We run a racing drone school that hires craft out by the day, and beginners fly them into gates, nets and the ground.
We need a bare racing quadcopter frame with a mount for a cube action camera; we fit our own motors, electronics and cameras.

1. Quantity: 100 frames a year.
2. Size class: 220 mm between diagonal motors, for 127 mm propellers. These turn 22 mm above the motors' mounting faces and need at least 3 mm of clearance from the frame.
3. Motors: 28 mm across, each held by two M3 screws 16 to 19 mm apart, with 14 N of thrust each.
4. Boards: a stack 38 mm square and 20 mm high, on four M3 screws in a 30.5 mm square. We must reach it by undoing six screws at most.
5. Battery: 76 x 36 mm in plan, held by a 20 mm strap and changed without tools.
6. Flight camera: 19 mm wide, M2 side screws, 14 mm lens, set anywhere from 20 to 40 degrees up.
7. Action camera: 38 mm wide, 38 mm high, 36 mm deep, corner radius 9 mm, edges rounded to 1.5 mm at most, 75 g. It must go in and out without tools and not rattle. Its angle must be settable from level to 35 degrees up, and hold at full thrust, when the camera presses down with 7.5 N.
8. A sideways knock of 100 N on the action camera must not break its mount.
9. A standard SMA bulkhead antenna socket at the tail, and safe routes for motor and battery leads.
10. Frame mass: 140 g at most.
11. Without propellers, the frame and its camera mount must fit a case bay of 230 x 190 x 150 mm.
12. Use is outdoors, on wet grass, at 0 to 35 °C.

The maker should be a small-series workshop with machining, sheet cutting, plastics printing, moulding and finishing in house or at regular suppliers, and a stockist for standard hardware.

## Design

Heights are from the ground under the bare frame's feet; x runs from nose to tail.

**1. What loads the frame**

Four motors pull up with 14 N each while battery, boards and cameras hold the middle down. The action camera adds 7.5 N on a tall mount. The 100 N sideways knock is far harsher, so it sizes the mount.

**2. Where the motors go**

A square X of this class puts the motors 156 mm apart both ways. I stretch it to 173 mm long and 138 mm wide, a diagonal of 221 mm. The gap between front and rear propeller circles grows from 29 to 46 mm, which keeps the rear pair further from the front pair's wash. The left and right circles still pass 11 mm apart. The frame is 167 mm wide; the square one would take about 185 of the bay's 190 mm.

**3. One body or bolted plates**

Carbon plates with spacers would be stiffer, but need several joints and separate camera brackets. I choose one sintered PA12 body. At 100 a year its undercut shapes do not justify a mould, and PA12 takes up little water.

- The deck is 6.5 mm thick and 45.6 mm wide at the waist. Two motors bend it there: 2 x 14 N x 86.5 mm / 305 mm³ = about 8 MPa, against 48 MPa for the material.
- Each arm is an upright blade, 7.2 mm wide and about 16 mm deep near the deck. Depth resists thrust, and the narrow width blocks little air.
- The arms drop to motor faces at 11.5 mm, so a foot under each pad lets the bare frame stand.
- The propellers turn at 33.5 mm. Their tips cross the arms where the crest is at 29.2 mm, which leaves 4.3 mm.

The price is flexibility. I estimate the lowest sideways arm vibration near 60 Hz, so the pilot must filter the gyro and lower the gains. A test flight has to show that this is enough; if not, the arms must be wider.

**4. Motors with different hole spacings**

Each pad has two slots that accept M3 screws 16 to 19 mm apart. A blind recess, 8 mm across and 4.5 mm deep, clears the shaft end. Flat seats below take 9 mm washers, which spread the screw load on the nylon.

**5. Battery below, boards above**

A battery on top would compete with the cameras for space. It goes under a 5 mm deep belly that also stiffens the deck. The strap passes through a 22 x 2.5 mm slot between the deck and a bridge, clear of the boards. The heads of the board and canopy screws are sunk into the deck so that they cannot dent the pack. A 1.5 mm EPDM pad stands 1 mm proud and stops the pack sliding.

The pack hangs lower than the feet, so the loaded craft lands on its battery. I chose that for quick changes, but a crushed or pierced lithium pack can catch fire. A stiff shell below and around it, under the same strap, must bear on the body so that blows bypass the pack; drops with a dummy pack have to settle its wall. Its depth depends on the pack's height, which the brief does not give, and it needs firm seats on the body between the arms.

**6. One arch for cameras and antenna**

A top plate on spacers would need brackets for both cameras and the antenna. One PA12 canopy carries all three. It leaves at least 24 mm of height above the deck for a 38 mm square stack, and its open sides let the boards project.

- The flight camera sits between cheeks 19.5 mm apart and swings on its M2 screws behind an opening for the 14 mm lens.
- The tail boss has a 6.6 mm hole for the SMA socket and a hexagon pocket that keeps it from turning.
- Motor leads are taped to the arms' flat flanks, below the propellers. The battery lead leaves between the canopy's tail toes.

**7. Two prints that shrink differently**

Four M3 screws rise from below into brass inserts in the canopy. Two 4 mm pegs locate it. One socket is round; the other is slotted across the craft and only stops rotation. The tail screws have slots of 3.6 x 4.0 mm, lengthwise. From the round socket to the tail screws the fit takes up 0.2 + 0.5 = 0.7 mm either way. Plain close holes would make some pairs bind.

**8. Setting and holding the camera angle**

A fixed wedge needs a new part for each angle. I use the common action camera finger hinge: three canopy fingers, two cage fingers and an M5 screw. It swings from 33.5 degrees down to 41 up.

The worst moment is at the lower stop: 8.9 N for camera and cage x 22 mm = 0.2 N m. I estimate that 230 N of the screw's tension reaches the four friction faces: 4 x 230 N x 0.3 x 4.7 mm = 1.3 N m. No motor or gearing is needed.

**9. Holding a camera in a stiff cage**

An elastomer cage would stretch over the camera and soften knocks, but its softer fingers would hold the angle less firmly. The cage is PA12, with walls mostly 1.5 to 2 mm thick and slotted corner bumpers.

The roof thins to 1.5 mm at the front and acts as a spring. Its lip carries a hook, 1.2 mm deep, that drops over the camera's face. A foam cushion pushes the camera against the hook: 0.25 MPa x 22 x 2.5 mm = 14 N. A second strip, 16 mm long, presses it onto two corner rails with 10 N. A thumb lifts the lip, at an estimated 34 N, while a finger pushes from behind.

**Making**

- Body: PA12, sintered flat so that the arms bend along the layers; tumbled and dyed black.
- Canopy: PA12, sintered on its side so that arch and fingers lie in the layers; tumbled and painted.
- Cage: PA12, sintered on its side for the same reason; tumbled and dyed black.
- Cushion and liner: laser-cut self-adhesive foam.
- Grip pad: laser-cut EPDM sheet.
- Bought: four M3 x 10 screws with locking patch, four M3 inserts, an M5 x 22 screw and an M5 lock nut, both of stainless steel.

**Assembly and service**

1. Melt the inserts into the canopy.
2. Glue the grip pad under the body.
3. Set the canopy on its pegs and drive the four screws from below.
4. Press the lock nut into its pocket, where three crush ribs hold it. Put a little grease in its thread, and none on the fingers, which hold by friction.
5. Stick both foam strips into the cage.
6. Lower the cage's fingers into the fork, pass the M5 screw through, set the angle and tighten.

For board access, remove the battery and the four canopy screws. The cage stays on the canopy.

**Check against the brief**

1. 100 a year: met; no piece needs a mould.
2. Class and propellers: met, 221 mm and 4.3 mm of clearance.
3. Motors: met, slots for 16 to 19 mm; about 8 MPa at the deck's waist.
4. Boards: met, at least 24 mm of height and four screws.
5. Battery: size, strap and change met, with over 40 mm between the arms' keels for the 36 mm pack, a slot 22 mm wide and no tools. Protection missed: the pack itself takes the landings until the shell's depth, seats and wall are worked out.
6. Flight camera: laid out for 15 to 45 degrees; clearance round the chosen lens is to be tested.
7. Action camera: angle range met. Holding torque, rattle and the hook's thumb force are to be tested.
8. 100 N knock: missed on paper, and still to be tested. Where the cage fingers' root fillets begin, 100 N x 23 mm / 2 / (15.7 x 3² / 6 mm³) = 49 MPa, which leaves no margin against 48. The canopy's fingers miss it too, on a longer lever: 100 N x 38 mm / 3 / (14.6 x 3² / 6 mm³) = 58 MPa. A knock at the camera's top edge has a lever of 42 mm, so the cage's fingers must grow to 5 mm, for 49 x 42/23 x (3/5)² = 32 MPa. The canopy's three, also at 5 mm, would carry 100 N x 57 mm / 3 / (14.6 x 5² / 6 mm³) = 31 MPa. The fork is then 25 mm wide, but the spine behind it only about 23 mm, so the canopy has to be redrawn there. The fork also needs a longer screw and no longer takes standard finger mounts.
9. Antenna and leads: antenna met, with a 6.6 mm hole for the socket's 6.35 mm thread. Motor leads met, 7 mm below the propellers; they rely on tape, with no channel. Battery lead open: nothing holds its loop off the rear propellers, so the tail needs a tie point.
10. Mass: met as modelled, about 120 g by estimate; still open with the shell, thicker fingers and any stronger arms, which may add 20 g at most.
11. Case bay: met as modelled, 202 x 167 x 130 mm with the cage at its tallest, about 34 degrees up. To be checked again with the shell strapped on, for which 20 mm is left below the feet.
12. Wet grass: to be tested. A zinc-plated hinge nut would be likely to rust first, so it is stainless like its screw, with grease in the thread to keep the two from seizing. The range of 0 to 35 °C is not shown either: PA12 softens in heat and is more brittle in the cold, so the hinge's hold must be tested at 35 °C and the knock at 0 °C.

The slim arms are the other weak spot. A hard knock on one motor pad can break an arm, and then the whole body is replaced. With beginners flying, that stays open: crash tests must settle how much wider the arms become, or whether they bolt on.

The shell, the thicker fingers and the battery lead's tie point are not in the model below yet. I hold back its release for all three, and for the arms.

design.py (build123d, millimetres) builds the pieces and their assembly, and ends with product, the parts list, where each made piece names the folder of its shop programs. Its other words: bodies: what moves as one, the first standing still; joins: how the copies of a body hold; joints: a tree, each at 0 in the pose drawn; holds_by: the pair that keeps a setting, or hand, or load; stops: copies that meet at the end of a range; order: each copy with the way it comes from, and how far; show: about six seconds of the product at work; part_of: the larger machine; yearly: how many are made in a year; spec: the ratings, loads, sizes and flows of such a product; tools: tool points with their payload.

FILE: design.py
"""Airframe of a 220 mm racing quadcopter: X body, arch canopy and tilting cage for a cube camera. The nose points to -x."""

import math

from build123d import *


# Body: deck
DECK_TOP, DECK_T, DECK_EDGE_R = 28, 6.5, 3
DECK_BOTTOM = DECK_TOP - DECK_T
DECK_WAIST, DECK_END = 22.8, 40.2  # half width and half length, at the middles of the hollow edges
SIDE_CORNER, END_CORNER = (30, 27), (41.3, 22)  # where those edges end
FLARE_END = (46, 33)  # the end edge sweeps on into the arm, which eases the notch at the root
LEDGE_H, LEDGE_CHAMFER, LEDGE_END = 1, 0.6, 37.6
LEDGE_IN, LEDGE_OUT = (24, 19.5), (39.5, 30.5)  # its corners, inside an arm
CANOPY_Z = DECK_TOP + LEDGE_H
STACK_SQUARE = 30.5  # standard 30.5 x 30.5 M3 board stack
M3_HOLE = 3.4
M3_HEAD_D, M3_HEAD_DEPTH = 6.4, 2  # button heads sunk this far into the deck, clear of the battery
FIX_X, FIX_Y = 35, 12  # canopy screws
FIX_HOLE, FIX_SLOT = 3.6, 0.4  # their holes, ISO 273 coarse; the tail pair is slotted this much longer, since body and canopy don't shrink alike
PEG_X, PEG_Y, PEG_D, PEG_H, PEG_PLAY = -33, 5, 4, 2, 0.4  # two pegs under the nose locate the canopy
PEG_SLOT = 0.4  # one socket is round; the other, slotted this much in line with it, only keeps the canopy from turning
LEAD_IN = 0.3
BELLY, BELLY_FLAT, BELLY_R, BELLY_H = (75, 40), (63, 24), 5, 5  # stiffens the deck from below: length and width at the deck and at its face
BELLY_Z = DECK_BOTTOM - BELLY_H
BEAM_X, BEAM_W, BEAM_H, BEAM_L, BEAM_R = 31.5, 6, 4, 52, 2.5  # two cross beams tie the arms' keels to the belly
STRAP_W, STRAP_H, STRAP_R, BRIDGE_W = 22, 2.5, 1.5, 26  # a standard 20 mm battery strap passes between the deck and a round-edged bridge
GRIP_L, GRIP_W, GRIP_T, GRIP_R = 56, 20, 1.5, 4  # battery grip pad
GRIP_SINK, GRIP_PLAY = 0.5, 0.3  # its recess

# Body: pads for 2207 motors, which carry 127 mm propellers 22 above the pad and 4 clear of arms and canopy
MOTOR_X, MOTOR_Y = 86.5, 69
PAD_TOP, PAD_T, PAD_EDGE_R, PAD_ANGLE = 11.5, 4.8, 0.8, 45
PAD_RIM = [(-20, 3.5), (-15, 5.1), (-10.5, 8.3), (-6, 13.9), (0, 17.4), (6, 14.2), (9, 7.7), (10, 0)]  # half outline about the motor: outward, across
MOTOR_HOLES = (16, 19)  # standard M3 base holes of 22xx motors; the slots are drawn out to take both
MOTOR_ROOM_D = 28.8  # round a 28 mm motor; the arm's tip is cut further back for it
SHAFT_RECESS_D, SHAFT_RECESS_H = 8, 4.5
WASHER_SEAT_D, WASHER_SEAT_H = 9.4, 1  # flat seats for ISO 7093 M3 washers of 9 mm, on a bar that closes the recess; M3 x 10 screws at 0.4 N m

# Body: arms. The motors' leads are taped along their flat flanks, 7 under the propellers.
ARM_TIP, ARM_ANGLE, ARM_W, ARM_EDGE_R = (77, 59.7), 37, 7.2, 3.2
ARM_OUTLINE = [
    # along the blade from its tip, height, corner radius
    (-80, 22, 3.4), (-68, 30.3, 10), (-35, 29.1, 190), (-6, 19.2, 4), (2, 10.5, 2), (23, 10.5, 3.4),  # crest, running on inside the pad
    (17, 3.2, 4), (3, 0, 30), (-4.3, 0, 3.5), (-10, 7.4, 3), (-61.5, 14.2, 8), (-64, 21.8, 3.5),  # foot and keel, rounded into the deck
]
COVE = [(-66.5, 2.5, 29.1), (-63, 6, 29.8), (-58, 6.5, 29.7), (-53, 2.5, 29.1)]  # along the blade, width, height at the crest; only the inner side is blended
COVE_SIDE, COVE_FOOT, COVE_SAG = 1, 0.9, 0.05

# Hinge: standard action camera finger mount, 3 mm fingers on an M5 screw
HINGE_X, HINGE_Z = -22.5, 39.3  # on the canopy
FINGER_T, FINGER_GAP, HINGE_BORE = 3, 3.2, 5.3
FINGER_PITCH = FINGER_T + FINGER_GAP
FORK_W, FORK_EDGE_R, FORK_ROOT_Z, FORK_ROOT_R, KNUCKLE_R = 16, 1, 31, 1.5, 7.3
GAP_R, GAP_RUN = 7.5, 7  # room for the cage's fingers; it runs on into the fairing, so that the outer fingers can close
FAIRING, FAIRING_EDGE_R = [(-20, 40), (-5, 37.4), (15, 32.5)], 2.5  # runs from the fingers into the spine
TILT, TILT_RANGE = 30, (-33.5, 41)  # the lens's angle above level; the cage stops on the brow and on the fairing
NUT_AF, NUT_H, NUT_COLLAR = 8, 4.7, (7.5, 6.4, 1.5)  # ISO 7040 M5 lock nut; its collar's diameters and height
NUT_RIB_R, NUT_CRUSH = 0.6, 0.15  # three ribs that the nut crushes keep it in when the screw is out
NUT_PLAY, NUT_SINK, NUT_BOSS = 0.3, 1.5, (13, 12, 2)  # its pocket in the far finger; the boss's diameters and height

# Canopy: ribs from the nose's base over the spine to the tail's toes. Widths are halves; depths run from outside to inside.
CANOPY_RIBS = [
    # outside x, z; inside x, z; face width, depth; shoulder width, depth; cheek width; rim width; hollow
    (-46.5, 0, -28.5, 0, 10, 0, 14.5, 5, 16.5, 15, 0),  # base
    (-47.5, 2.5, -27.5, 2.5, 10, 0, 15.5, 5, 17.5, 15.5, 0),
    (-49.5, 7.5, -28.5, 7, 9.5, 0, 15.5, 5.5, 17, 14.5, 0),
    (-50.5, 10.5, -30, 9.5, 10, 0, 12, 2, 13, 13, 0),
    (-52, 14.5, -31.5, 13, 10, 0, 12, 1.5, 13, 12.5, 0),  # cheeks
    (-53, 20.5, -32, 16, 11, -0.5, 12, 1, 13, 12.5, 0),
    (-53.5, 26, -30.5, 18.5, 12.5, -1, 14, 1.5, 12, 12.5, 0),
    (-50, 29.5, -29.5, 20.5, 11.5, -0.5, 15, 3, 11.5, 12.5, 0),  # brow
    (-45, 31, -27.5, 22.5, 11, -0.5, 16, 4, 12, 12.5, 0),
    (-37, 32, -25, 24.5, 11, -0.5, 16, 4.5, 13, 12.5, 1),
    (-27, 33, -20.5, 25.5, 10.5, 0, 15, 4.5, 13.5, 12, 2),
    (-14, 34.5, -12, 26.5, 9, 1, 13, 4, 12.5, 11.5, 3),  # spine
    (0, 36, 0, 26.5, 8, 1.5, 11.5, 4.5, 12, 11, 4),
    (14, 35.5, 12, 25, 7, 1.5, 11, 4.5, 11.5, 11, 5),
    (27, 31.5, 23.5, 22.5, 6, 3, 11, 4.5, 11.5, 10.5, 4),
    (36.5, 22.5, 33, 18.5, 8, 0.5, 11.5, 1.5, 11.5, 10, 2),
    (44.5, 16.5, 40.5, 13, 10, 0, 13, 1.5, 12.5, 10.5, 2),
    (50, 11, 44, 10, 11.5, 0, 14.5, 2, 14.5, 14, 3),  # knees
    (46, 5, 42, 7.5, 13, 0, 15, 1.5, 15, 14.5, 2.5),
    (40, 1.5, 38.5, 6, 15, 0, 16, 1, 16, 15.5, 0.5),
    (35, 0.5, 34.5, 5.5, 16.5, 0, 16.5, 0.5, 16.5, 16.5, 0),
    (32.5, 0.5, 32, 5.5, 16.5, 0, 16.5, 0.5, 16.5, 16.5, 0),
    (30.8, 0.5, 30.4, 5.5, 16.5, 0, 16.5, 0.5, 16.5, 16.5, 0),  # toes
    (30.3, 0.9, 30, 5.1, 16, 0, 16, 0.5, 16, 16, 0),
]
RIM_W, RIM_R = 3.5, 1.5
TOE_GAP, TOE_GAP_END, TOE_GAP_H = 14.8, 43, 10
LEAD_ARCH_D, LEAD_ARCH_Z = 14, -2.5
HEEL_D, HEEL_H = 7.6, 3  # under the toes, round the inserts
TOE_HOLE_D = 5.5
INSERT_D, INSERT_L, INSERT_HOLE_L = 4, 4, 5.5  # M3 heat-set inserts, whose 4.6 knurl melts into the hole

# Canopy: seat for a standard 19 mm flight camera with M2 side screws, which swings from 15 to 45 degrees
LENS_X, LENS_Z = -39.3, 18.2
BAY, BAY_W, BAY_R = [(-24, 4.5), (-35, 6.6), (-38, 5.8), (-46, 5.8), (-50, 13.5), (-51.3, 19), (-50.5, 25), (-43, 30), (-35, 30), (-24, 28)], 19.5, 2.5  # its body may reach 6 ahead of the screws and 7 behind
BAY_EDGE_R = 0.5
M2_HOLE, M2_SEAT_Y, M2_DISH = 2.4, 11.3, (4.4, 8, 1.5)  # the dish round a head: diameters and depth
EYE = [(0, -10.1), (2.8, -9.5), (5.2, -8.1), (6.8, -5.9), (7.3, -3), (7.3, 2), (7, 5.7), (4.5, 8.8), (0, 10.2)]  # half outline about the lens: across, up; its foot is widened for a standard 14 mm M12 lens
EYE_FLARE, EYE_FLARE_AT = (14, 22, 4), (1.5, 14.2)  # clears the view at the brow's corners: diameters and depth; up and ahead of the screws
CHEEK, CHEEK_Y, CHEEK_R = [(-41.5, 13), (-41.5, 20.5), (-25, 23.5), (-25, 12)], 11.6, 2  # the hollow round each screw
CHEEK_DEPTH, CHEEK_TAPER = 2, 60

# Canopy: boss for a standard SMA bulkhead antenna socket
SMA_X, SMA_Z, SMA_TILT = 34, 27.2, 30
SMA_BOSS_D, SMA_BOSS_H = 9, 5
SMA_SKIRT = (12, 1.2, 2.5)  # covers the pocket: its diameter, and from and to what depth it widens
SMA_HOLE, SMA_WALL, SMA_POCKET_AF = 6.6, 2.8, 8.3  # an 11 mm thread stands 5.6 clear of its washer and nut; a pocket below keeps the socket's hexagon from turning

# Cage, about the hinge: for a standard 38 x 38 x 36 cube camera with corners of radius 9 and edges rounded to 1.5 at most
CAGE_Z, CAGE_FRONT, CAGE_BACK = 30.5, -27.5, 15
CUBE, CUBE_L, CUBE_R = 38, 36, 9
CAGE_IN, CAGE_OUT, CAGE_IN_R, FLAT_W = 38.6, 42.6, 9.1, 23
CORNER = CAGE_IN / 2 - CAGE_IN_R  # centre of a corner's arcs
CORNER_R, SLOT_R, BUMPER_R = 10.9, 12.1, 13.5
BUMPER_START, BUMPER_RAMP, BUMPER_EDGE_R = 6, 2.8, 1.5  # at the side wall: angle of the arc's end, length of the ramp
ROOF_BUMPER, FLOOR_BUMPER = (76, 3.2), (92, 0)  # the same at the other end
SLOT_ANGLES = ((10, 41), (49, 76))
BUMPER_GAP = (-15, 5.5)
VISOR, VISOR_R = [(CAGE_FRONT, 24), (CAGE_FRONT, 16), (-30, 10), (-34.3, 5.2)], [12, 12, 4]  # half of the front edge: x, y
SIDE_WINDOW = (-18.3, 10.5, 19.2, 3)  # front, back, width, corner radius
ROOF_WINDOW = (-9, 8.7, 20, 1.5)
FLANGE_T, FLANGE_ROOT_R, BACK_OPENING, BACK_OPENING_R = 1.5, 2, 29, 5.5
LIP_W, LIP_RAMP = 16, 3  # the lips lie flush with the camera, since nylon doesn't stretch over it
HOOK_H, HOOK_FLAT, HOOK_W = 1.2, 1, 8  # the roof's lip rises to a square hook over the camera's face; a thumb lifts the lip with 34 N to free it
ROOF_T, ROOF_THIN_W = 1.5, 19  # between the front bumpers the roof is the hook's spring
MOUTH_W, MOUTH_R = 39.6, 9.7
RAIL_FRONT, RAIL_W, RAIL_T = -19, 7, 0.8  # a rail in each lower corner; the two centre the camera like a vee
LUG_R, LUG_ROOT_R = 6.3, 1
LUG_FLARE = 20  # the fingers' rear edges lean back toward the stiff end of the cage
SOLE_L, SOLE_W, SOLE_T, SOLE_TAPER = 22, 22, 0.8, 55  # the floor is thicker over the fingers
STOP_CHAMFER = 2  # the floor's rear edge, which stops on the fairing

# Cage: two strips of firm microcellular foam, 0.25 MPa when squeezed by a third, keep the camera from rattling
FOAM_W, FOAM_R, FOAM_SQUEEZE, FOAM_PLAY = 2.5, 0.5, 1 / 3, 0.2
CUSHION_L, CUSHION_T = 22, 3  # on the flange: holds the camera against the hook with 14 N
LINER_L, LINER_T, LINER_X = 16, 1.5, -12  # in the roof: holds it down on the rails with 10 N
CUSHION_Z = (BACK_OPENING + CAGE_IN - 2 * FLANGE_ROOT_R) / 4
LINER_SEAT = CUBE / 2 + LINER_T * (1 - FOAM_SQUEEZE)
FLANGE_X = CAGE_BACK - FLANGE_T
CUBE_FACE = FLANGE_X - CUSHION_T * (1 - FOAM_SQUEEZE) - CUBE_L

# Bought button head screws, ISO 7380: thread, length, head diameter and height, key
HINGE_SCREW = (5, 22, 9.5, 2.75, 3)  # pivot and clamp, tightened 0.45 N m past the lock nut's drag
CANOPY_SCREW = (3, 10, 5.7, 1.65, 2)  # a nylon patch on the thread locks it against the motors' shaking

ON_BASE = (Align.CENTER, Align.CENTER, Align.MIN)


def both_sides(half):
    """The points of a half outline, followed by their mirror images across the first axis."""
    return [*half, *((a, -b) for a, b in half[::-1] if b)]


def make_arm():
    """One arm of the body, with its foot and motor pad."""
    blade = Plane(Location(ARM_TIP, ARM_ANGLE) * Rotation(90, 0, 0))
    pad = Plane(Location((MOTOR_X, MOTOR_Y, PAD_TOP), PAD_ANGLE))
    with BuildPart() as arm:
        # Blade, round all along, its tip cut back to clear the motor
        with BuildSketch(blade):
            with BuildLine():
                FilletPolyline(*[p[:2] for p in ARM_OUTLINE], radius=[p[2] for p in ARM_OUTLINE], close=True)
            make_face()
        extrude(amount=ARM_W / 2, both=True)
        fillet(arm.faces().filter_by(blade).edges(), ARM_EDGE_R)
        with BuildSketch(pad):
            Circle(MOTOR_ROOM_D / 2)
        extrude(amount=ARM_W, mode=Mode.SUBTRACT)
        # Cove, which blends the crest into the ledge
        for along, edge, crest in COVE:
            with BuildSketch(Plane(Location(ARM_TIP, ARM_ANGLE) * Plane.YZ.offset(along).location)):
                with BuildLine():
                    blend = SagittaArc((-COVE_SIDE, crest), (-edge, DECK_TOP + COVE_FOOT), COVE_SAG)
                    Polyline(blend @ 1, (-edge, DECK_TOP - LEDGE_H), (0, DECK_TOP - LEDGE_H), blend @ 0)
                make_face()
        loft()
        # Motor pad
        with BuildPart() as plate:
            with BuildSketch(pad):
                with BuildLine():
                    rim = Spline(*both_sides(PAD_RIM))
                    Line(rim @ 1, rim @ 0)
                make_face()
            extrude(amount=PAD_T, dir=(0, 0, -1))
            fillet(plate.edges().filter_by(GeomType.BSPLINE), PAD_EDGE_R)
        with BuildSketch(pad.offset(-PAD_T)):
            SlotCenterToCenter(MOTOR_HOLES[1], WASHER_SEAT_D + 2 * LEAD_IN, rotation=90)
        extrude(amount=-WASHER_SEAT_H)
        # Recess for the shaft's end, slots for the motor's screws, room for their washers beside the foot
        with BuildSketch(pad):
            Circle(SHAFT_RECESS_D / 2)
        extrude(amount=-SHAFT_RECESS_H, mode=Mode.SUBTRACT)
        for face, width in ((pad, M3_HOLE), (pad.offset(-PAD_T - WASHER_SEAT_H), WASHER_SEAT_D)):
            with BuildSketch(face):
                with PolarLocations(sum(MOTOR_HOLES) / 4, 2, start_angle=90):
                    SlotCenterToCenter((MOTOR_HOLES[1] - MOTOR_HOLES[0]) / 2, width)
            extrude(amount=-PAD_TOP, mode=Mode.SUBTRACT)
    return arm.part


def make_body():
    arm = make_arm()
    with BuildPart() as body:
        # Deck, with hollow, fully rounded edges
        with BuildSketch(Plane.XY.offset(DECK_BOTTOM)):
            with BuildLine():
                ThreePointArc((-SIDE_CORNER[0], SIDE_CORNER[1]), (0, DECK_WAIST), SIDE_CORNER)
                end = ThreePointArc(*both_sides([END_CORNER, (DECK_END, 0)]))
                TangentArc(END_CORNER, FLARE_END, tangent=-(end % 0))
                Line(SIDE_CORNER, FLARE_END)
                mirror(about=Plane.XZ)
                mirror(about=Plane.YZ)
            make_face()
        extrude(amount=DECK_T, dir=(0, 0, 1))
        fillet(body.edges().filter_by(GeomType.CIRCLE), DECK_EDGE_R)
        # Two ledges that carry the canopy
        with BuildPart() as ledges:
            with BuildSketch(Plane.XY.offset(CANOPY_Z)):
                with BuildLine():
                    Polyline(*both_sides([LEDGE_OUT, LEDGE_IN]))
                    ThreePointArc(*both_sides([LEDGE_OUT, (LEDGE_END, 0)]))
                make_face()
            extrude(amount=2 * LEDGE_H, dir=(0, 0, -1))
            chamfer(ledges.edges().group_by(Axis.Z)[-1], LEDGE_CHAMFER)
            mirror(about=Plane.YZ)
        # Four arms
        with PolarLocations(0, 2):
            add([arm, arm.mirror(Plane.XZ)])
        # Belly, with the strap's gap and its bridge, and the cross beams
        with BuildPart():
            with BuildSketch(Plane.XY.offset(DECK_BOTTOM)):
                RectangleRounded(*BELLY, BELLY_R)
            with BuildSketch(Plane.XY.offset(BELLY_Z)):
                RectangleRounded(*BELLY_FLAT, BELLY_R)
            loft()
            with BuildSketch(Plane.XZ.shift_origin((0, 0, DECK_BOTTOM))):
                RectangleRounded(STRAP_W, 2 * BELLY_H, STRAP_R, align=(Align.CENTER, Align.MAX))
            extrude(amount=DECK_WAIST, both=True, mode=Mode.SUBTRACT)
            with BuildSketch(Plane.YZ.shift_origin((0, 0, BELLY_Z))):
                SlotOverall(BRIDGE_W, BELLY_H - STRAP_H, align=(Align.CENTER, Align.MIN))
            extrude(amount=STRAP_W / 2, both=True)
        with BuildSketch(Plane.XZ.shift_origin((0, 0, DECK_BOTTOM - BEAM_H))):
            with Locations((BEAM_X, 0), (-BEAM_X, 0)):
                RectangleRounded(BEAM_W, BEAM_H + DECK_T / 2, BEAM_R, align=(Align.CENTER, Align.MIN))
        extrude(amount=BEAM_L / 2, both=True)
        # Screws of the board stack and of the canopy, from below
        underside = Plane.XY.offset(BELLY_Z).reverse()
        for pitch, hole in (((STACK_SQUARE, STACK_SQUARE), M3_HOLE), ((2 * FIX_X, 2 * FIX_Y), FIX_HOLE)):
            with Locations(underside), GridLocations(*pitch, 2, 2):
                CounterBoreHole(hole / 2, M3_HEAD_D / 2, BELLY_H + M3_HEAD_DEPTH)
        # The tail pair drawn out lengthwise, for shank and head
        for width, depth in ((FIX_HOLE, CANOPY_Z - BELLY_Z), (M3_HEAD_D, BELLY_H + M3_HEAD_DEPTH)):
            with BuildSketch(underside):
                with Locations((FIX_X, FIX_Y), (FIX_X, -FIX_Y)):
                    SlotCenterToCenter(FIX_SLOT, width)
            extrude(amount=-depth, mode=Mode.SUBTRACT)
        # Sockets for the canopy's pegs, one round and one slotted
        with BuildSketch(Plane.XY.offset(CANOPY_Z)):
            with Locations((PEG_X, -PEG_Y)):
                Circle((PEG_D + PEG_PLAY) / 2)
            with Locations((PEG_X, PEG_Y)):
                SlotCenterToCenter(PEG_SLOT, PEG_D + PEG_PLAY, rotation=90)
        extrude(amount=-PEG_H - PEG_PLAY, mode=Mode.SUBTRACT)
        chamfer(body.edges(Select.LAST).group_by(Axis.Z)[-1], LEAD_IN)
        # Recess for the grip pad
        with BuildSketch(underside):
            RectangleRounded(GRIP_L + 2 * GRIP_PLAY, GRIP_W + 2 * GRIP_PLAY, GRIP_R + GRIP_PLAY)
        extrude(amount=-GRIP_SINK, mode=Mode.SUBTRACT)
    return body.part


def blended(rows):
    """Twice as many rows, with every turn between them eased."""
    mix = lambda a, b: tuple(0.75 * p + 0.25 * q for p, q in zip(a, b))
    return [rows[0], *[row for a, b in zip(rows, rows[1:]) for row in (mix(a, b), mix(b, a))][1:-1], rows[-1]]


def rib(x0, z0, x1, z1, face_w, face_d, shoulder_w, shoulder_d, cheek_w, rim_w, hollow):
    """One section of the canopy: a crowned outer face, two flanks, and the hollow between their rims."""
    depth = math.hypot(x1 - x0, z1 - z0)
    ease, bay_w, rim = min(RIM_R, depth / 7), rim_w - RIM_W, (depth, rim_w - RIM_W / 2)
    skin = [rim, (depth - ease / 8, rim_w - ease / 3), (depth - ease, rim_w), ((shoulder_d + depth) / 2, cheek_w), (shoulder_d, shoulder_w), (face_d, face_w), (0, face_w / 2)]
    lining = [rim, (depth, bay_w + ease / 3), (depth - 0.7 * hollow, bay_w), (depth - hollow, bay_w / 2)]
    with BuildSketch(Plane((x0, 0, z0), x_dir=(x1 - x0, 0, z1 - z0), z_dir=(z0 - z1, 0, x1 - x0))) as section:
        with BuildLine():
            for poles in (both_sides(skin), both_sides(lining)):
                spans = len(poles) - 3
                BSpline(poles, knots=[0, 0, 0, *range(spans + 1), spans, spans, spans], degree=3)
        make_face()
    return section.sketch.face()


def make_canopy():
    ribs = [rib(*row) for row in blended(CANOPY_RIBS)]
    hinge = Plane((HINGE_X, 0, HINGE_Z), x_dir=(1, 0, 0), z_dir=(0, 1, 0))
    gaps = [hinge.offset(side * FINGER_PITCH / 2) for side in (1, -1)]
    antenna = Plane(Location((SMA_X, 0, SMA_Z), (0, SMA_TILT, 0)))
    eye = Plane((LENS_X, 0, LENS_Z), x_dir=(0, -1, 0), z_dir=Vector(-1, 0, 0).rotate(Axis.Y, TILT))
    toes = [(FIX_X, FIX_Y), (FIX_X, -FIX_Y)]
    with BuildPart() as canopy:
        loft(ribs)
        # Tail: two toes on round heels, with the battery lead's arch between them
        with BuildSketch():
            with Locations((TOE_GAP_END - TOE_GAP, 0)):
                SlotOverall(2 * TOE_GAP, TOE_GAP)
        extrude(amount=TOE_GAP_H, mode=Mode.SUBTRACT)
        with BuildSketch(Plane.YZ.shift_origin((0, 0, LEAD_ARCH_Z)).offset(FIX_X)):
            Circle(LEAD_ARCH_D / 2)
        extrude(amount=TOE_GAP, mode=Mode.SUBTRACT)
        with BuildSketch():
            with Locations(*toes):
                Circle(HEEL_D / 2)
        extrude(amount=HEEL_H)
        # Antenna boss
        with BuildSketch(antenna * Rotation(90, 0, 0)):
            Polygon((0, 0), (0, -SMA_BOSS_H), (SMA_SKIRT[0] / 2, -SMA_BOSS_H), (SMA_SKIRT[0] / 2, -SMA_SKIRT[2]), (SMA_BOSS_D / 2, -SMA_SKIRT[1]), (SMA_BOSS_D / 2, 0), align=None)
        revolve(axis=Axis(antenna.location))
        with Locations(antenna):
            Hole(SMA_HOLE / 2, 2 * SMA_BOSS_H)
        with BuildSketch(antenna.offset(-SMA_WALL)):
            RegularPolygon(SMA_POCKET_AF / 2, 6, major_radius=False, rotation=30)
        extrude(amount=-2 * SMA_BOSS_H, mode=Mode.SUBTRACT)
        # Hinge fork: knuckle and fairing, less the two gaps, blended into the spine
        with BuildPart():
            with BuildPart() as knuckle:
                with BuildSketch(hinge):
                    Circle(KNUCKLE_R)
                    Rectangle(2 * KNUCKLE_R, HINGE_Z - FORK_ROOT_Z, align=(Align.CENTER, Align.MIN))
                extrude(amount=FORK_W / 2, both=True)
                fillet([e for e in knuckle.edges().filter_by(Axis.Y, reverse=True) if e.center().Z > FORK_ROOT_Z + 1], FORK_EDGE_R)
            with BuildPart() as fairing:
                with BuildSketch(Plane.XZ):
                    with BuildLine():
                        ThreePointArc(*FAIRING)
                        Polyline(FAIRING[0], (FAIRING[0][0], FORK_ROOT_Z - FAIRING_EDGE_R), (FAIRING[-1][0], FORK_ROOT_Z - FAIRING_EDGE_R), FAIRING[-1])
                    make_face()
                extrude(amount=FORK_W / 2, both=True)
                fillet(fairing.edges().filter_by(GeomType.CIRCLE), FAIRING_EDGE_R)
                split(bisect_by=Plane.XY.offset(FORK_ROOT_Z))
            with BuildSketch(*gaps):
                Rectangle(2 * KNUCKLE_R, 3 * KNUCKLE_R, align=(Align.MAX, Align.CENTER))
            extrude(amount=FINGER_GAP / 2, both=True, mode=Mode.SUBTRACT)
        fillet([e for e in canopy.edges(Select.NEW) if abs(e.center().Y) > FORK_W / 2 - FORK_EDGE_R and e.center().X < HINGE_X], FORK_ROOT_R)
        # Room for the cage's fingers to swing, the nut's boss, the bore, and the nut's pocket
        with BuildSketch(*gaps):
            with Locations((GAP_RUN / 2, 0)):
                SlotCenterToCenter(GAP_RUN, 2 * GAP_R)
            Rectangle(2 * GAP_R, GAP_R, rotation=TILT_RANGE[1], align=(Align.CENTER, Align.MAX))
        extrude(amount=FINGER_GAP / 2, both=True, mode=Mode.SUBTRACT)
        with Locations(hinge.offset(FORK_W / 2 - FORK_EDGE_R)):
            Cone(NUT_BOSS[0] / 2, NUT_BOSS[1] / 2, NUT_BOSS[2] + FORK_EDGE_R, align=ON_BASE)
        with Locations(hinge):
            Hole(HINGE_BORE / 2, FORK_W)
        with BuildSketch(hinge.offset(FORK_W / 2 - NUT_SINK)):
            RegularPolygon((NUT_AF + NUT_PLAY) / 2, 6, major_radius=False, rotation=30)
        extrude(amount=NUT_SINK + NUT_BOSS[2], mode=Mode.SUBTRACT)
        chamfer(canopy.edges(Select.LAST).group_by(Axis.Y)[-1], LEAD_IN)
        with BuildPart() as nut_ribs:
            with BuildSketch(hinge.offset(FORK_W / 2 - NUT_SINK)):
                with PolarLocations(NUT_AF / 2 - NUT_CRUSH + NUT_RIB_R, 3):
                    Circle(NUT_RIB_R)
            extrude(amount=NUT_SINK + NUT_BOSS[2] - 2 * LEAD_IN)
            chamfer(nut_ribs.edges().group_by(Axis.Y)[-1], NUT_RIB_R - NUT_CRUSH)
        # Camera bay, open behind, and the eye that the lens looks through
        with BuildPart(mode=Mode.SUBTRACT) as bay:
            with BuildSketch(Plane.XZ) as side_view:
                Polygon(*BAY, align=None)
                fillet(side_view.vertices(), BAY_R)
            extrude(amount=BAY_W / 2, both=True)
            fillet(bay.faces().filter_by(Plane.XZ).edges(), BAY_EDGE_R)
        with BuildSketch(eye):
            with BuildLine():
                Spline(*EYE, *((-a, b) for a, b in EYE[-2:0:-1]), periodic=True)
            make_face()
        extrude(amount=BAY_W, mode=Mode.SUBTRACT)
        with Locations(eye), Locations((0, *EYE_FLARE_AT)):
            Cone(EYE_FLARE[0] / 2, EYE_FLARE[1] / 2, EYE_FLARE[2], align=ON_BASE, mode=Mode.SUBTRACT)
        # Hollow cheeks, and the camera's side screws
        with BuildPart(mode=Mode.SUBTRACT):
            with BuildSketch(Plane.XZ.offset(CHEEK_Y)) as cheek:
                Polygon(*CHEEK, align=None)
                fillet(cheek.vertices(), CHEEK_R)
            extrude(amount=CHEEK_DEPTH, dir=(0, -1, 0), taper=-CHEEK_TAPER)
            mirror(about=Plane.XZ)
        for side in (1, -1):
            with Locations(Plane((LENS_X, side * M2_SEAT_Y, LENS_Z), z_dir=(0, side, 0))):
                Cone(M2_DISH[0] / 2, M2_DISH[1] / 2, M2_DISH[2], align=ON_BASE, mode=Mode.SUBTRACT)
                Hole(M2_HOLE / 2, M2_SEAT_Y)
        # Locating pegs
        with BuildSketch():
            with Locations((PEG_X, PEG_Y), (PEG_X, -PEG_Y)):
                Circle(PEG_D / 2)
        extrude(amount=-PEG_H)
        chamfer(canopy.edges().group_by(Axis.Z)[0], LEAD_IN)
        # Holes for the inserts, which open into the tops of the toes
        with Locations(Plane.XY.reverse()), GridLocations(2 * FIX_X, 2 * FIX_Y, 2, 2):
            CounterSinkHole(INSERT_D / 2, INSERT_D / 2 + LEAD_IN, INSERT_HOLE_L, 90)
        with BuildSketch(Plane.XY.offset(INSERT_L)):
            with Locations(*toes):
                Circle(TOE_HOLE_D / 2)
        extrude(amount=INSERT_L, mode=Mode.SUBTRACT)
    return canopy.part


def bumper_section(end_angle, end_ramp):
    """A left and a right corner bumper of the cage, each pierced by two crush slots."""
    with BuildSketch() as section:
        with BuildLine():
            arc = CenterArc((CORNER, CORNER), BUMPER_R, BUMPER_START, end_angle - BUMPER_START)
            x, y = (arc @ 1).X - end_ramp, (arc @ 0).Y - BUMPER_RAMP
            Polyline(arc @ 0, (CAGE_OUT / 2, y), (x, y), (x, CAGE_OUT / 2), arc @ 1)
        make_face()
        fillet([v for v in section.vertices() if max(v.X, v.Y) > CAGE_OUT / 2 + 1], BUMPER_EDGE_R)
        for start, end in SLOT_ANGLES:
            with BuildLine():
                inner, outer = [CenterArc((CORNER, CORNER), r, start, end - start) for r in (CORNER_R, SLOT_R)]
                Line(inner @ 0, outer @ 0)
                Line(inner @ 1, outer @ 1)
            make_face(mode=Mode.SUBTRACT)
        mirror(about=Plane.YZ)
    return section.sketch


def make_cage():
    across = lambda x: Plane.YZ.shift_origin((0, 0, CAGE_Z)).offset(x)
    tip, wall, floor = VISOR[-1][0], CAGE_IN / 2, CAGE_Z - CAGE_OUT / 2
    sole = floor - SOLE_T
    upper, lower = bumper_section(*ROOF_BUMPER), bumper_section(*FLOOR_BUMPER)
    with BuildPart() as cage:
        # Sleeve: four flat walls between thinner corners, the floor's rear edge chamfered
        with BuildSketch(across(tip)):
            RectangleRounded(2 * (CORNER + CORNER_R), 2 * (CORNER + CORNER_R), CORNER_R)
            Rectangle(CAGE_OUT, FLAT_W)
            Rectangle(FLAT_W, CAGE_OUT)
        extrude(amount=CAGE_BACK - tip)
        with BuildSketch(Plane.XZ):
            with Locations((CAGE_BACK, floor)):
                RegularPolygon(STOP_CHAMFER, 4)
        extrude(amount=CAGE_OUT / 2, both=True, mode=Mode.SUBTRACT)
        # Bumpers, front and rear
        for start, end in ((tip, BUMPER_GAP[0]), (BUMPER_GAP[1], CAGE_BACK)):
            with BuildSketch(across(start)):
                add(upper)
                add(lower, rotation=180)
            extrude(amount=end - start, dir=(1, 0, 0))
        # Room for the camera, with a flange behind for its cushion
        with BuildPart(mode=Mode.SUBTRACT) as room:
            with BuildSketch(across(tip), across(BUMPER_GAP[0])):
                RectangleRounded(MOUTH_W, CAGE_IN, MOUTH_R)
            with BuildSketch(across(BUMPER_GAP[1]), across(FLANGE_X)):
                RectangleRounded(CAGE_IN, CAGE_IN, CAGE_IN_R)
            loft(ruled=True)
            fillet(room.edges().group_by(Axis.X)[-1], FLANGE_ROOT_R)
        with BuildSketch(across(CAGE_BACK)):
            RectangleRounded(BACK_OPENING, BACK_OPENING, BACK_OPENING_R)
        extrude(amount=-FLANGE_T, mode=Mode.SUBTRACT)
        # Rails, which touch the camera's lower corners
        corner = math.hypot(CUBE / 2 - CUBE_R, CUBE / 2 - CUBE_R) + CUBE_R
        for turn in (-45, -135):
            with BuildSketch(Plane(Location((0, 0, CAGE_Z), (turn, 0, 0)))):
                Polygon((RAIL_FRONT - LIP_RAMP, corner + RAIL_T), (RAIL_FRONT, corner), (CAGE_BACK, corner), (CAGE_BACK, corner + RAIL_T), align=None)
            extrude(amount=RAIL_W / 2, both=True)
        # Lips on floor and roof, the roof's with a long lead-in to its hook
        for turn in (90, -90):
            with BuildSketch(Plane(Location((0, 0, CAGE_Z), (turn, 0, 0)))):
                Polygon((tip, wall), (tip, CUBE / 2), (CAGE_FRONT, CUBE / 2), (CUBE_FACE, wall), align=None)
            extrude(amount=LIP_W / 2, both=True)
        with BuildSketch(Plane.XZ.shift_origin((0, 0, CAGE_Z))):
            Polygon((tip, wall), (tip, CUBE / 2), (CUBE_FACE - HOOK_FLAT, CUBE / 2 - HOOK_H), (CUBE_FACE, CUBE / 2 - HOOK_H), (CUBE_FACE, wall), align=None)
        extrude(amount=HOOK_W / 2, both=True)
        # The roof, thinned to spring, and the liner's seat in it
        with BuildSketch(Plane.XZ.shift_origin((0, 0, CAGE_Z))):
            Polygon((tip, wall + ROOF_T), (BUMPER_GAP[0] - LIP_RAMP, wall + ROOF_T), (BUMPER_GAP[0], CAGE_OUT / 2), (tip, CAGE_OUT / 2), align=None)
        extrude(amount=ROOF_THIN_W / 2, both=True, mode=Mode.SUBTRACT)
        with BuildSketch(Plane.XY.offset(CAGE_Z + LINER_SEAT)):
            with Locations((LINER_X, 0)):
                RectangleRounded(FOAM_W + 2 * FOAM_PLAY, LINER_L + 2 * FOAM_PLAY, FOAM_R + FOAM_PLAY)
        extrude(amount=-LINER_T, mode=Mode.SUBTRACT)
        # Front edge: floor and roof run forward to guard the lens
        with BuildSketch():
            with BuildLine():
                edge = FilletPolyline(*both_sides(VISOR), radius=VISOR_R + VISOR_R[::-1])
                Polyline(edge @ 0, (tip - 1, (edge @ 0).Y), (tip - 1, (edge @ 1).Y), edge @ 1)
            make_face()
        extrude(amount=2 * CAGE_Z, dir=(0, 0, 1), mode=Mode.SUBTRACT)
        # Windows in both sides and the roof
        for turn, (front, back, width, radius) in ((90, SIDE_WINDOW), (-90, SIDE_WINDOW), (0, ROOF_WINDOW)):
            with BuildSketch(Plane(Location(((front + back) / 2, 0, CAGE_Z), (turn, 0, 0)))):
                RectangleRounded(back - front, width, radius)
            extrude(amount=CAGE_OUT, mode=Mode.SUBTRACT)
        # Sole, which spreads the fingers' load into the corners
        with BuildSketch(Plane.XY.offset(sole)):
            RectangleRounded(SOLE_L, SOLE_W, LUG_ROOT_R)
        extrude(amount=2 * SOLE_T, taper=-SOLE_TAPER)
        # Two hinge fingers, with a lead-in all round and their roots rounded into the sole on all four sides
        with BuildPart() as fingers:
            with BuildSketch(Plane.XZ.offset(FINGER_PITCH / 2), Plane.XZ.offset(-FINGER_PITCH / 2)):
                with BuildLine():
                    lug = CenterArc((0, 0), LUG_R, 180, 180 - LUG_FLARE)
                    back = PolarLine(lug @ 1, floor - (lug @ 1).Y, 90 - LUG_FLARE, length_mode=LengthMode.VERTICAL)
                    Polyline(back @ 1, (-LUG_R, floor), lug @ 0)
                make_face()
                Circle(HINGE_BORE / 2, mode=Mode.SUBTRACT)
            extrude(amount=FINGER_T / 2, both=True)
            chamfer([e for e in fingers.edges().filter_by(Axis.Y, reverse=True) if e.bounding_box().min.Z < floor / 2], LEAD_IN)
        fillet([e for e in cage.edges(Select.NEW) if abs(e.center().Z - sole) < LEAD_IN], LUG_ROOT_R)
    return cage.part


def make_pad(length, width, radius, thickness):
    with BuildPart() as pad:
        with BuildSketch():
            RectangleRounded(length, width, radius)
        extrude(amount=thickness)
    return pad.part


def make_grip_pad():
    return make_pad(GRIP_L, GRIP_W, GRIP_R, GRIP_T)


def make_cushion():
    return make_pad(CUSHION_L, FOAM_W, FOAM_R, CUSHION_T)


def make_liner():
    return make_pad(LINER_L, FOAM_W, FOAM_R, LINER_T)


def make_button_screw(d, length, head_d, head_h, key):
    lead, rim = 0.12 * d, 0.15 * head_h
    with BuildPart() as screw:
        with BuildSketch(Plane.XZ):
            with BuildLine():
                Polyline((0.2 * head_d, head_h), (0, head_h), (0, -length), (d / 2 - lead, -length), (d / 2, lead - length), (d / 2, 0), (head_d / 2, 0), (head_d / 2, rim))
                RadiusArc((0.2 * head_d, head_h), (head_d / 2, rim), 0.55 * head_d)
            make_face()
        revolve(axis=Axis.Z)
        with BuildSketch(Plane.XY.offset(head_h)):
            RegularPolygon(key / 2, 6, major_radius=False)
        extrude(amount=-0.7 * head_h, mode=Mode.SUBTRACT)
    return screw.part


def make_hinge_screw():
    return make_button_screw(*HINGE_SCREW)


def make_canopy_screw():
    return make_button_screw(*CANOPY_SCREW)


def make_hinge_nut():
    with BuildPart() as nut:
        Cylinder(0.6 * NUT_AF, NUT_H, align=ON_BASE)
        chamfer(nut.edges().filter_by(GeomType.CIRCLE), 0.09 * NUT_AF)
        with Locations((0, 0, NUT_H)):
            Cone(NUT_COLLAR[0] / 2, NUT_COLLAR[1] / 2, NUT_COLLAR[2], align=ON_BASE)
        with BuildSketch():
            RegularPolygon(NUT_AF / 2, 6, major_radius=False)
            Circle(HINGE_SCREW[0] / 2, mode=Mode.SUBTRACT)
        extrude(amount=NUT_H + NUT_COLLAR[2], mode=Mode.INTERSECT)
    return nut.part


def make_insert():
    with BuildPart() as insert:
        with BuildSketch():
            Circle(INSERT_D / 2)
            Circle(CANOPY_SCREW[0] / 2, mode=Mode.SUBTRACT)
        extrude(amount=-INSERT_L)
    return insert.part


HINGE_AT = (HINGE_X, 0, CANOPY_Z + HINGE_Z)
CAGE_PLACE = Location(HINGE_AT, (0, TILT, 0))
FIXINGS = [(x, y) for x in (-FIX_X, FIX_X) for y in (-FIX_Y, FIX_Y)]

if __name__ == "__main__":
    insert, canopy_screw = make_insert(), make_canopy_screw()
    assembly = Compound(children=[
        Location((0, 0, 0)) * make_body(),  # Body-1
        Location((0, 0, CANOPY_Z)) * make_canopy(),  # Canopy-1
        CAGE_PLACE * make_cage(),  # Cage-1
        CAGE_PLACE * Location((FLANGE_X, 0, CAGE_Z + CUSHION_Z), (0, -90, 90)) * make_cushion(),  # Cushion-1
        CAGE_PLACE * Location((LINER_X, 0, CAGE_Z + LINER_SEAT), (180, 0, 90)) * make_liner(),  # Liner-1
        Location((0, 0, BELLY_Z + GRIP_SINK - GRIP_T)) * make_grip_pad(),  # Grip pad-1
        *[Location((x, y, CANOPY_Z), (180, 0, 0)) * insert for x, y in FIXINGS],  # Insert
        *[Location((x, y, DECK_BOTTOM + M3_HEAD_DEPTH), (180, 0, 0)) * canopy_screw for x, y in FIXINGS],  # Canopy screw
        Location((HINGE_X, -FORK_W / 2, HINGE_AT[2]), (90, 0, 0)) * make_hinge_screw(),  # Hinge screw-1
        Location((HINGE_X, FORK_W / 2 - NUT_SINK, HINGE_AT[2]), (-90, 0, 30)) * make_hinge_nut(),  # Hinge nut-1
    ])

INSERTS, CANOPY_SCREWS = [[f"{name}-{k + 1}" for k in range(len(FIXINGS))] for name in ("Insert", "Canopy screw")]
CAMERA_AT = list(Vector(HINGE_AT) + Vector(CUBE_FACE + CUBE_L / 2, 0, CAGE_Z).rotate(Axis.Y, TILT))
LENS_WAY, CAGE_DOWN = [list(Vector(way).rotate(Axis.Y, TILT)) for way in ((-1, 0, 0), (0, 0, -1))]
THRUST = 14  # newtons of one 2207 motor
CAMERA_KG, CAMERA_LOAD = 0.075, 7.5  # the cube camera, and its newtons at full thrust

product = {
    "name": "220 mm racing quadcopter frame with camera mount",
    "yearly": 100,
    # The frame comes bare. Motors, boards, battery and cameras are its buyer's, so it has seats for them but no drives or cables.
    "part_of": "5 inch racing quadcopter",
    "pieces": {
        "Body": {"folder": "body", "material": "PA12", "finish": "black plastic"},
        "Canopy": {"folder": "canopy", "material": "PA12", "finish": "#b81e3c paint"},
        "Cage": {"folder": "cage", "material": "PA12", "finish": "black plastic"},
        "Cushion": {"folder": "cushion", "material": "foam", "finish": "black foam"},
        "Liner": {"folder": "liner", "material": "foam", "finish": "black foam"},
        "Grip pad": {"folder": "grip_pad", "material": "rubber EPDM", "finish": "black rubber"},
        "Insert": {"bought": "INSERT M3x4"},
        "Canopy screw": {"bought": "ISO7380 M3x10 A2 with locking patch", "material": "stainless steel 304", "finish": "blackened steel"},
        "Hinge screw": {"bought": "ISO7380 M5x22 A2", "material": "stainless steel 304", "finish": "blackened steel"},
        "Hinge nut": {"bought": "ISO7040 M5", "material": "stainless steel 304", "finish": "blackened steel"},
    },
    "bodies": {"frame": ["Body-1", "Canopy-1"], "cage": ["Cage-1", "Cushion-1", "Liner-1"]},
    "joins": [
        ["Grip pad-1", "Body-1", "glue"],
        ["Cushion-1", "Cage-1", "glue"],
        ["Liner-1", "Cage-1", "glue"],
        ["Hinge nut-1", "Canopy-1", "press"],
        *[[insert, "Canopy-1", "press"] for insert in INSERTS],  # melted in hot and held by their knurl, which is drawn plain
    ],
    "joints": [{"name": "tilt", "type": "hinge", "on": "frame", "moves": "cage", "at": HINGE_AT, "axis": [0, 1, 0], "range": [end - TILT for end in TILT_RANGE], "holds_by": ["Canopy-1", "Cage-1"]}],
    "stops": [{"joint": "tilt", "at": end - TILT, "between": ["Cage-1", "Canopy-1"]} for end in TILT_RANGE],
    "tools": [{"on": "Cage-1", "at": CAMERA_AT, "payload_kg": CAMERA_KG}],
    "order": [
        {"put": ["Body-1"]},
        {"put": ["Grip pad-1"], "from": [0, 0, -1], "travel": 25},
        {"group": "canopy", "steps": [{"put": ["Canopy-1"]}, {"put": INSERTS, "from": [0, 0, -1], "travel": 10}]},
        {"put": ["@canopy"], "from": [0, 0, 1], "travel": 20},
        {"put": CANOPY_SCREWS, "from": [0, 0, -1], "travel": 35},
        {"put": ["Hinge nut-1"], "from": [0, 1, 0], "travel": 15},
        {"group": "cage", "steps": [
            {"put": ["Cage-1"]},
            {"put": ["Cushion-1"], "from": LENS_WAY, "travel": 60},
            {"put": ["Liner-1"], "path": [[5 * v for v in CAGE_DOWN], [40 * w for w in LENS_WAY]]},
        ]},
        {"put": ["@cage"], "from": [0, 0, 1], "travel": 25},
        {"put": ["Hinge screw-1"], "from": [0, -1, 0], "travel": 40},
    ],
    "show": [{"move": {"tilt": 10}, "seconds": 1}, {"move": {"tilt": -55}, "seconds": 2.5}, {"move": {"tilt": -5}, "seconds": 1.5}, {"move": {"tilt": 0}, "seconds": 1}],
    "spec": {
        "grams": 120,
        "mates": [["Body-1", f"holes {STACK_SQUARE}"]],
        "loads": [
            *[{"on": "Body-1", "newtons": THRUST, "way": [0, 0, 1], "at": [x * MOTOR_X, y * MOTOR_Y, PAD_TOP]} for x in (-1, 1) for y in (-1, 1)],
            {"on": "Cage-1", "newtons": CAMERA_LOAD, "way": [0, 0, -1], "at": CAMERA_AT},
        ],
    },
}
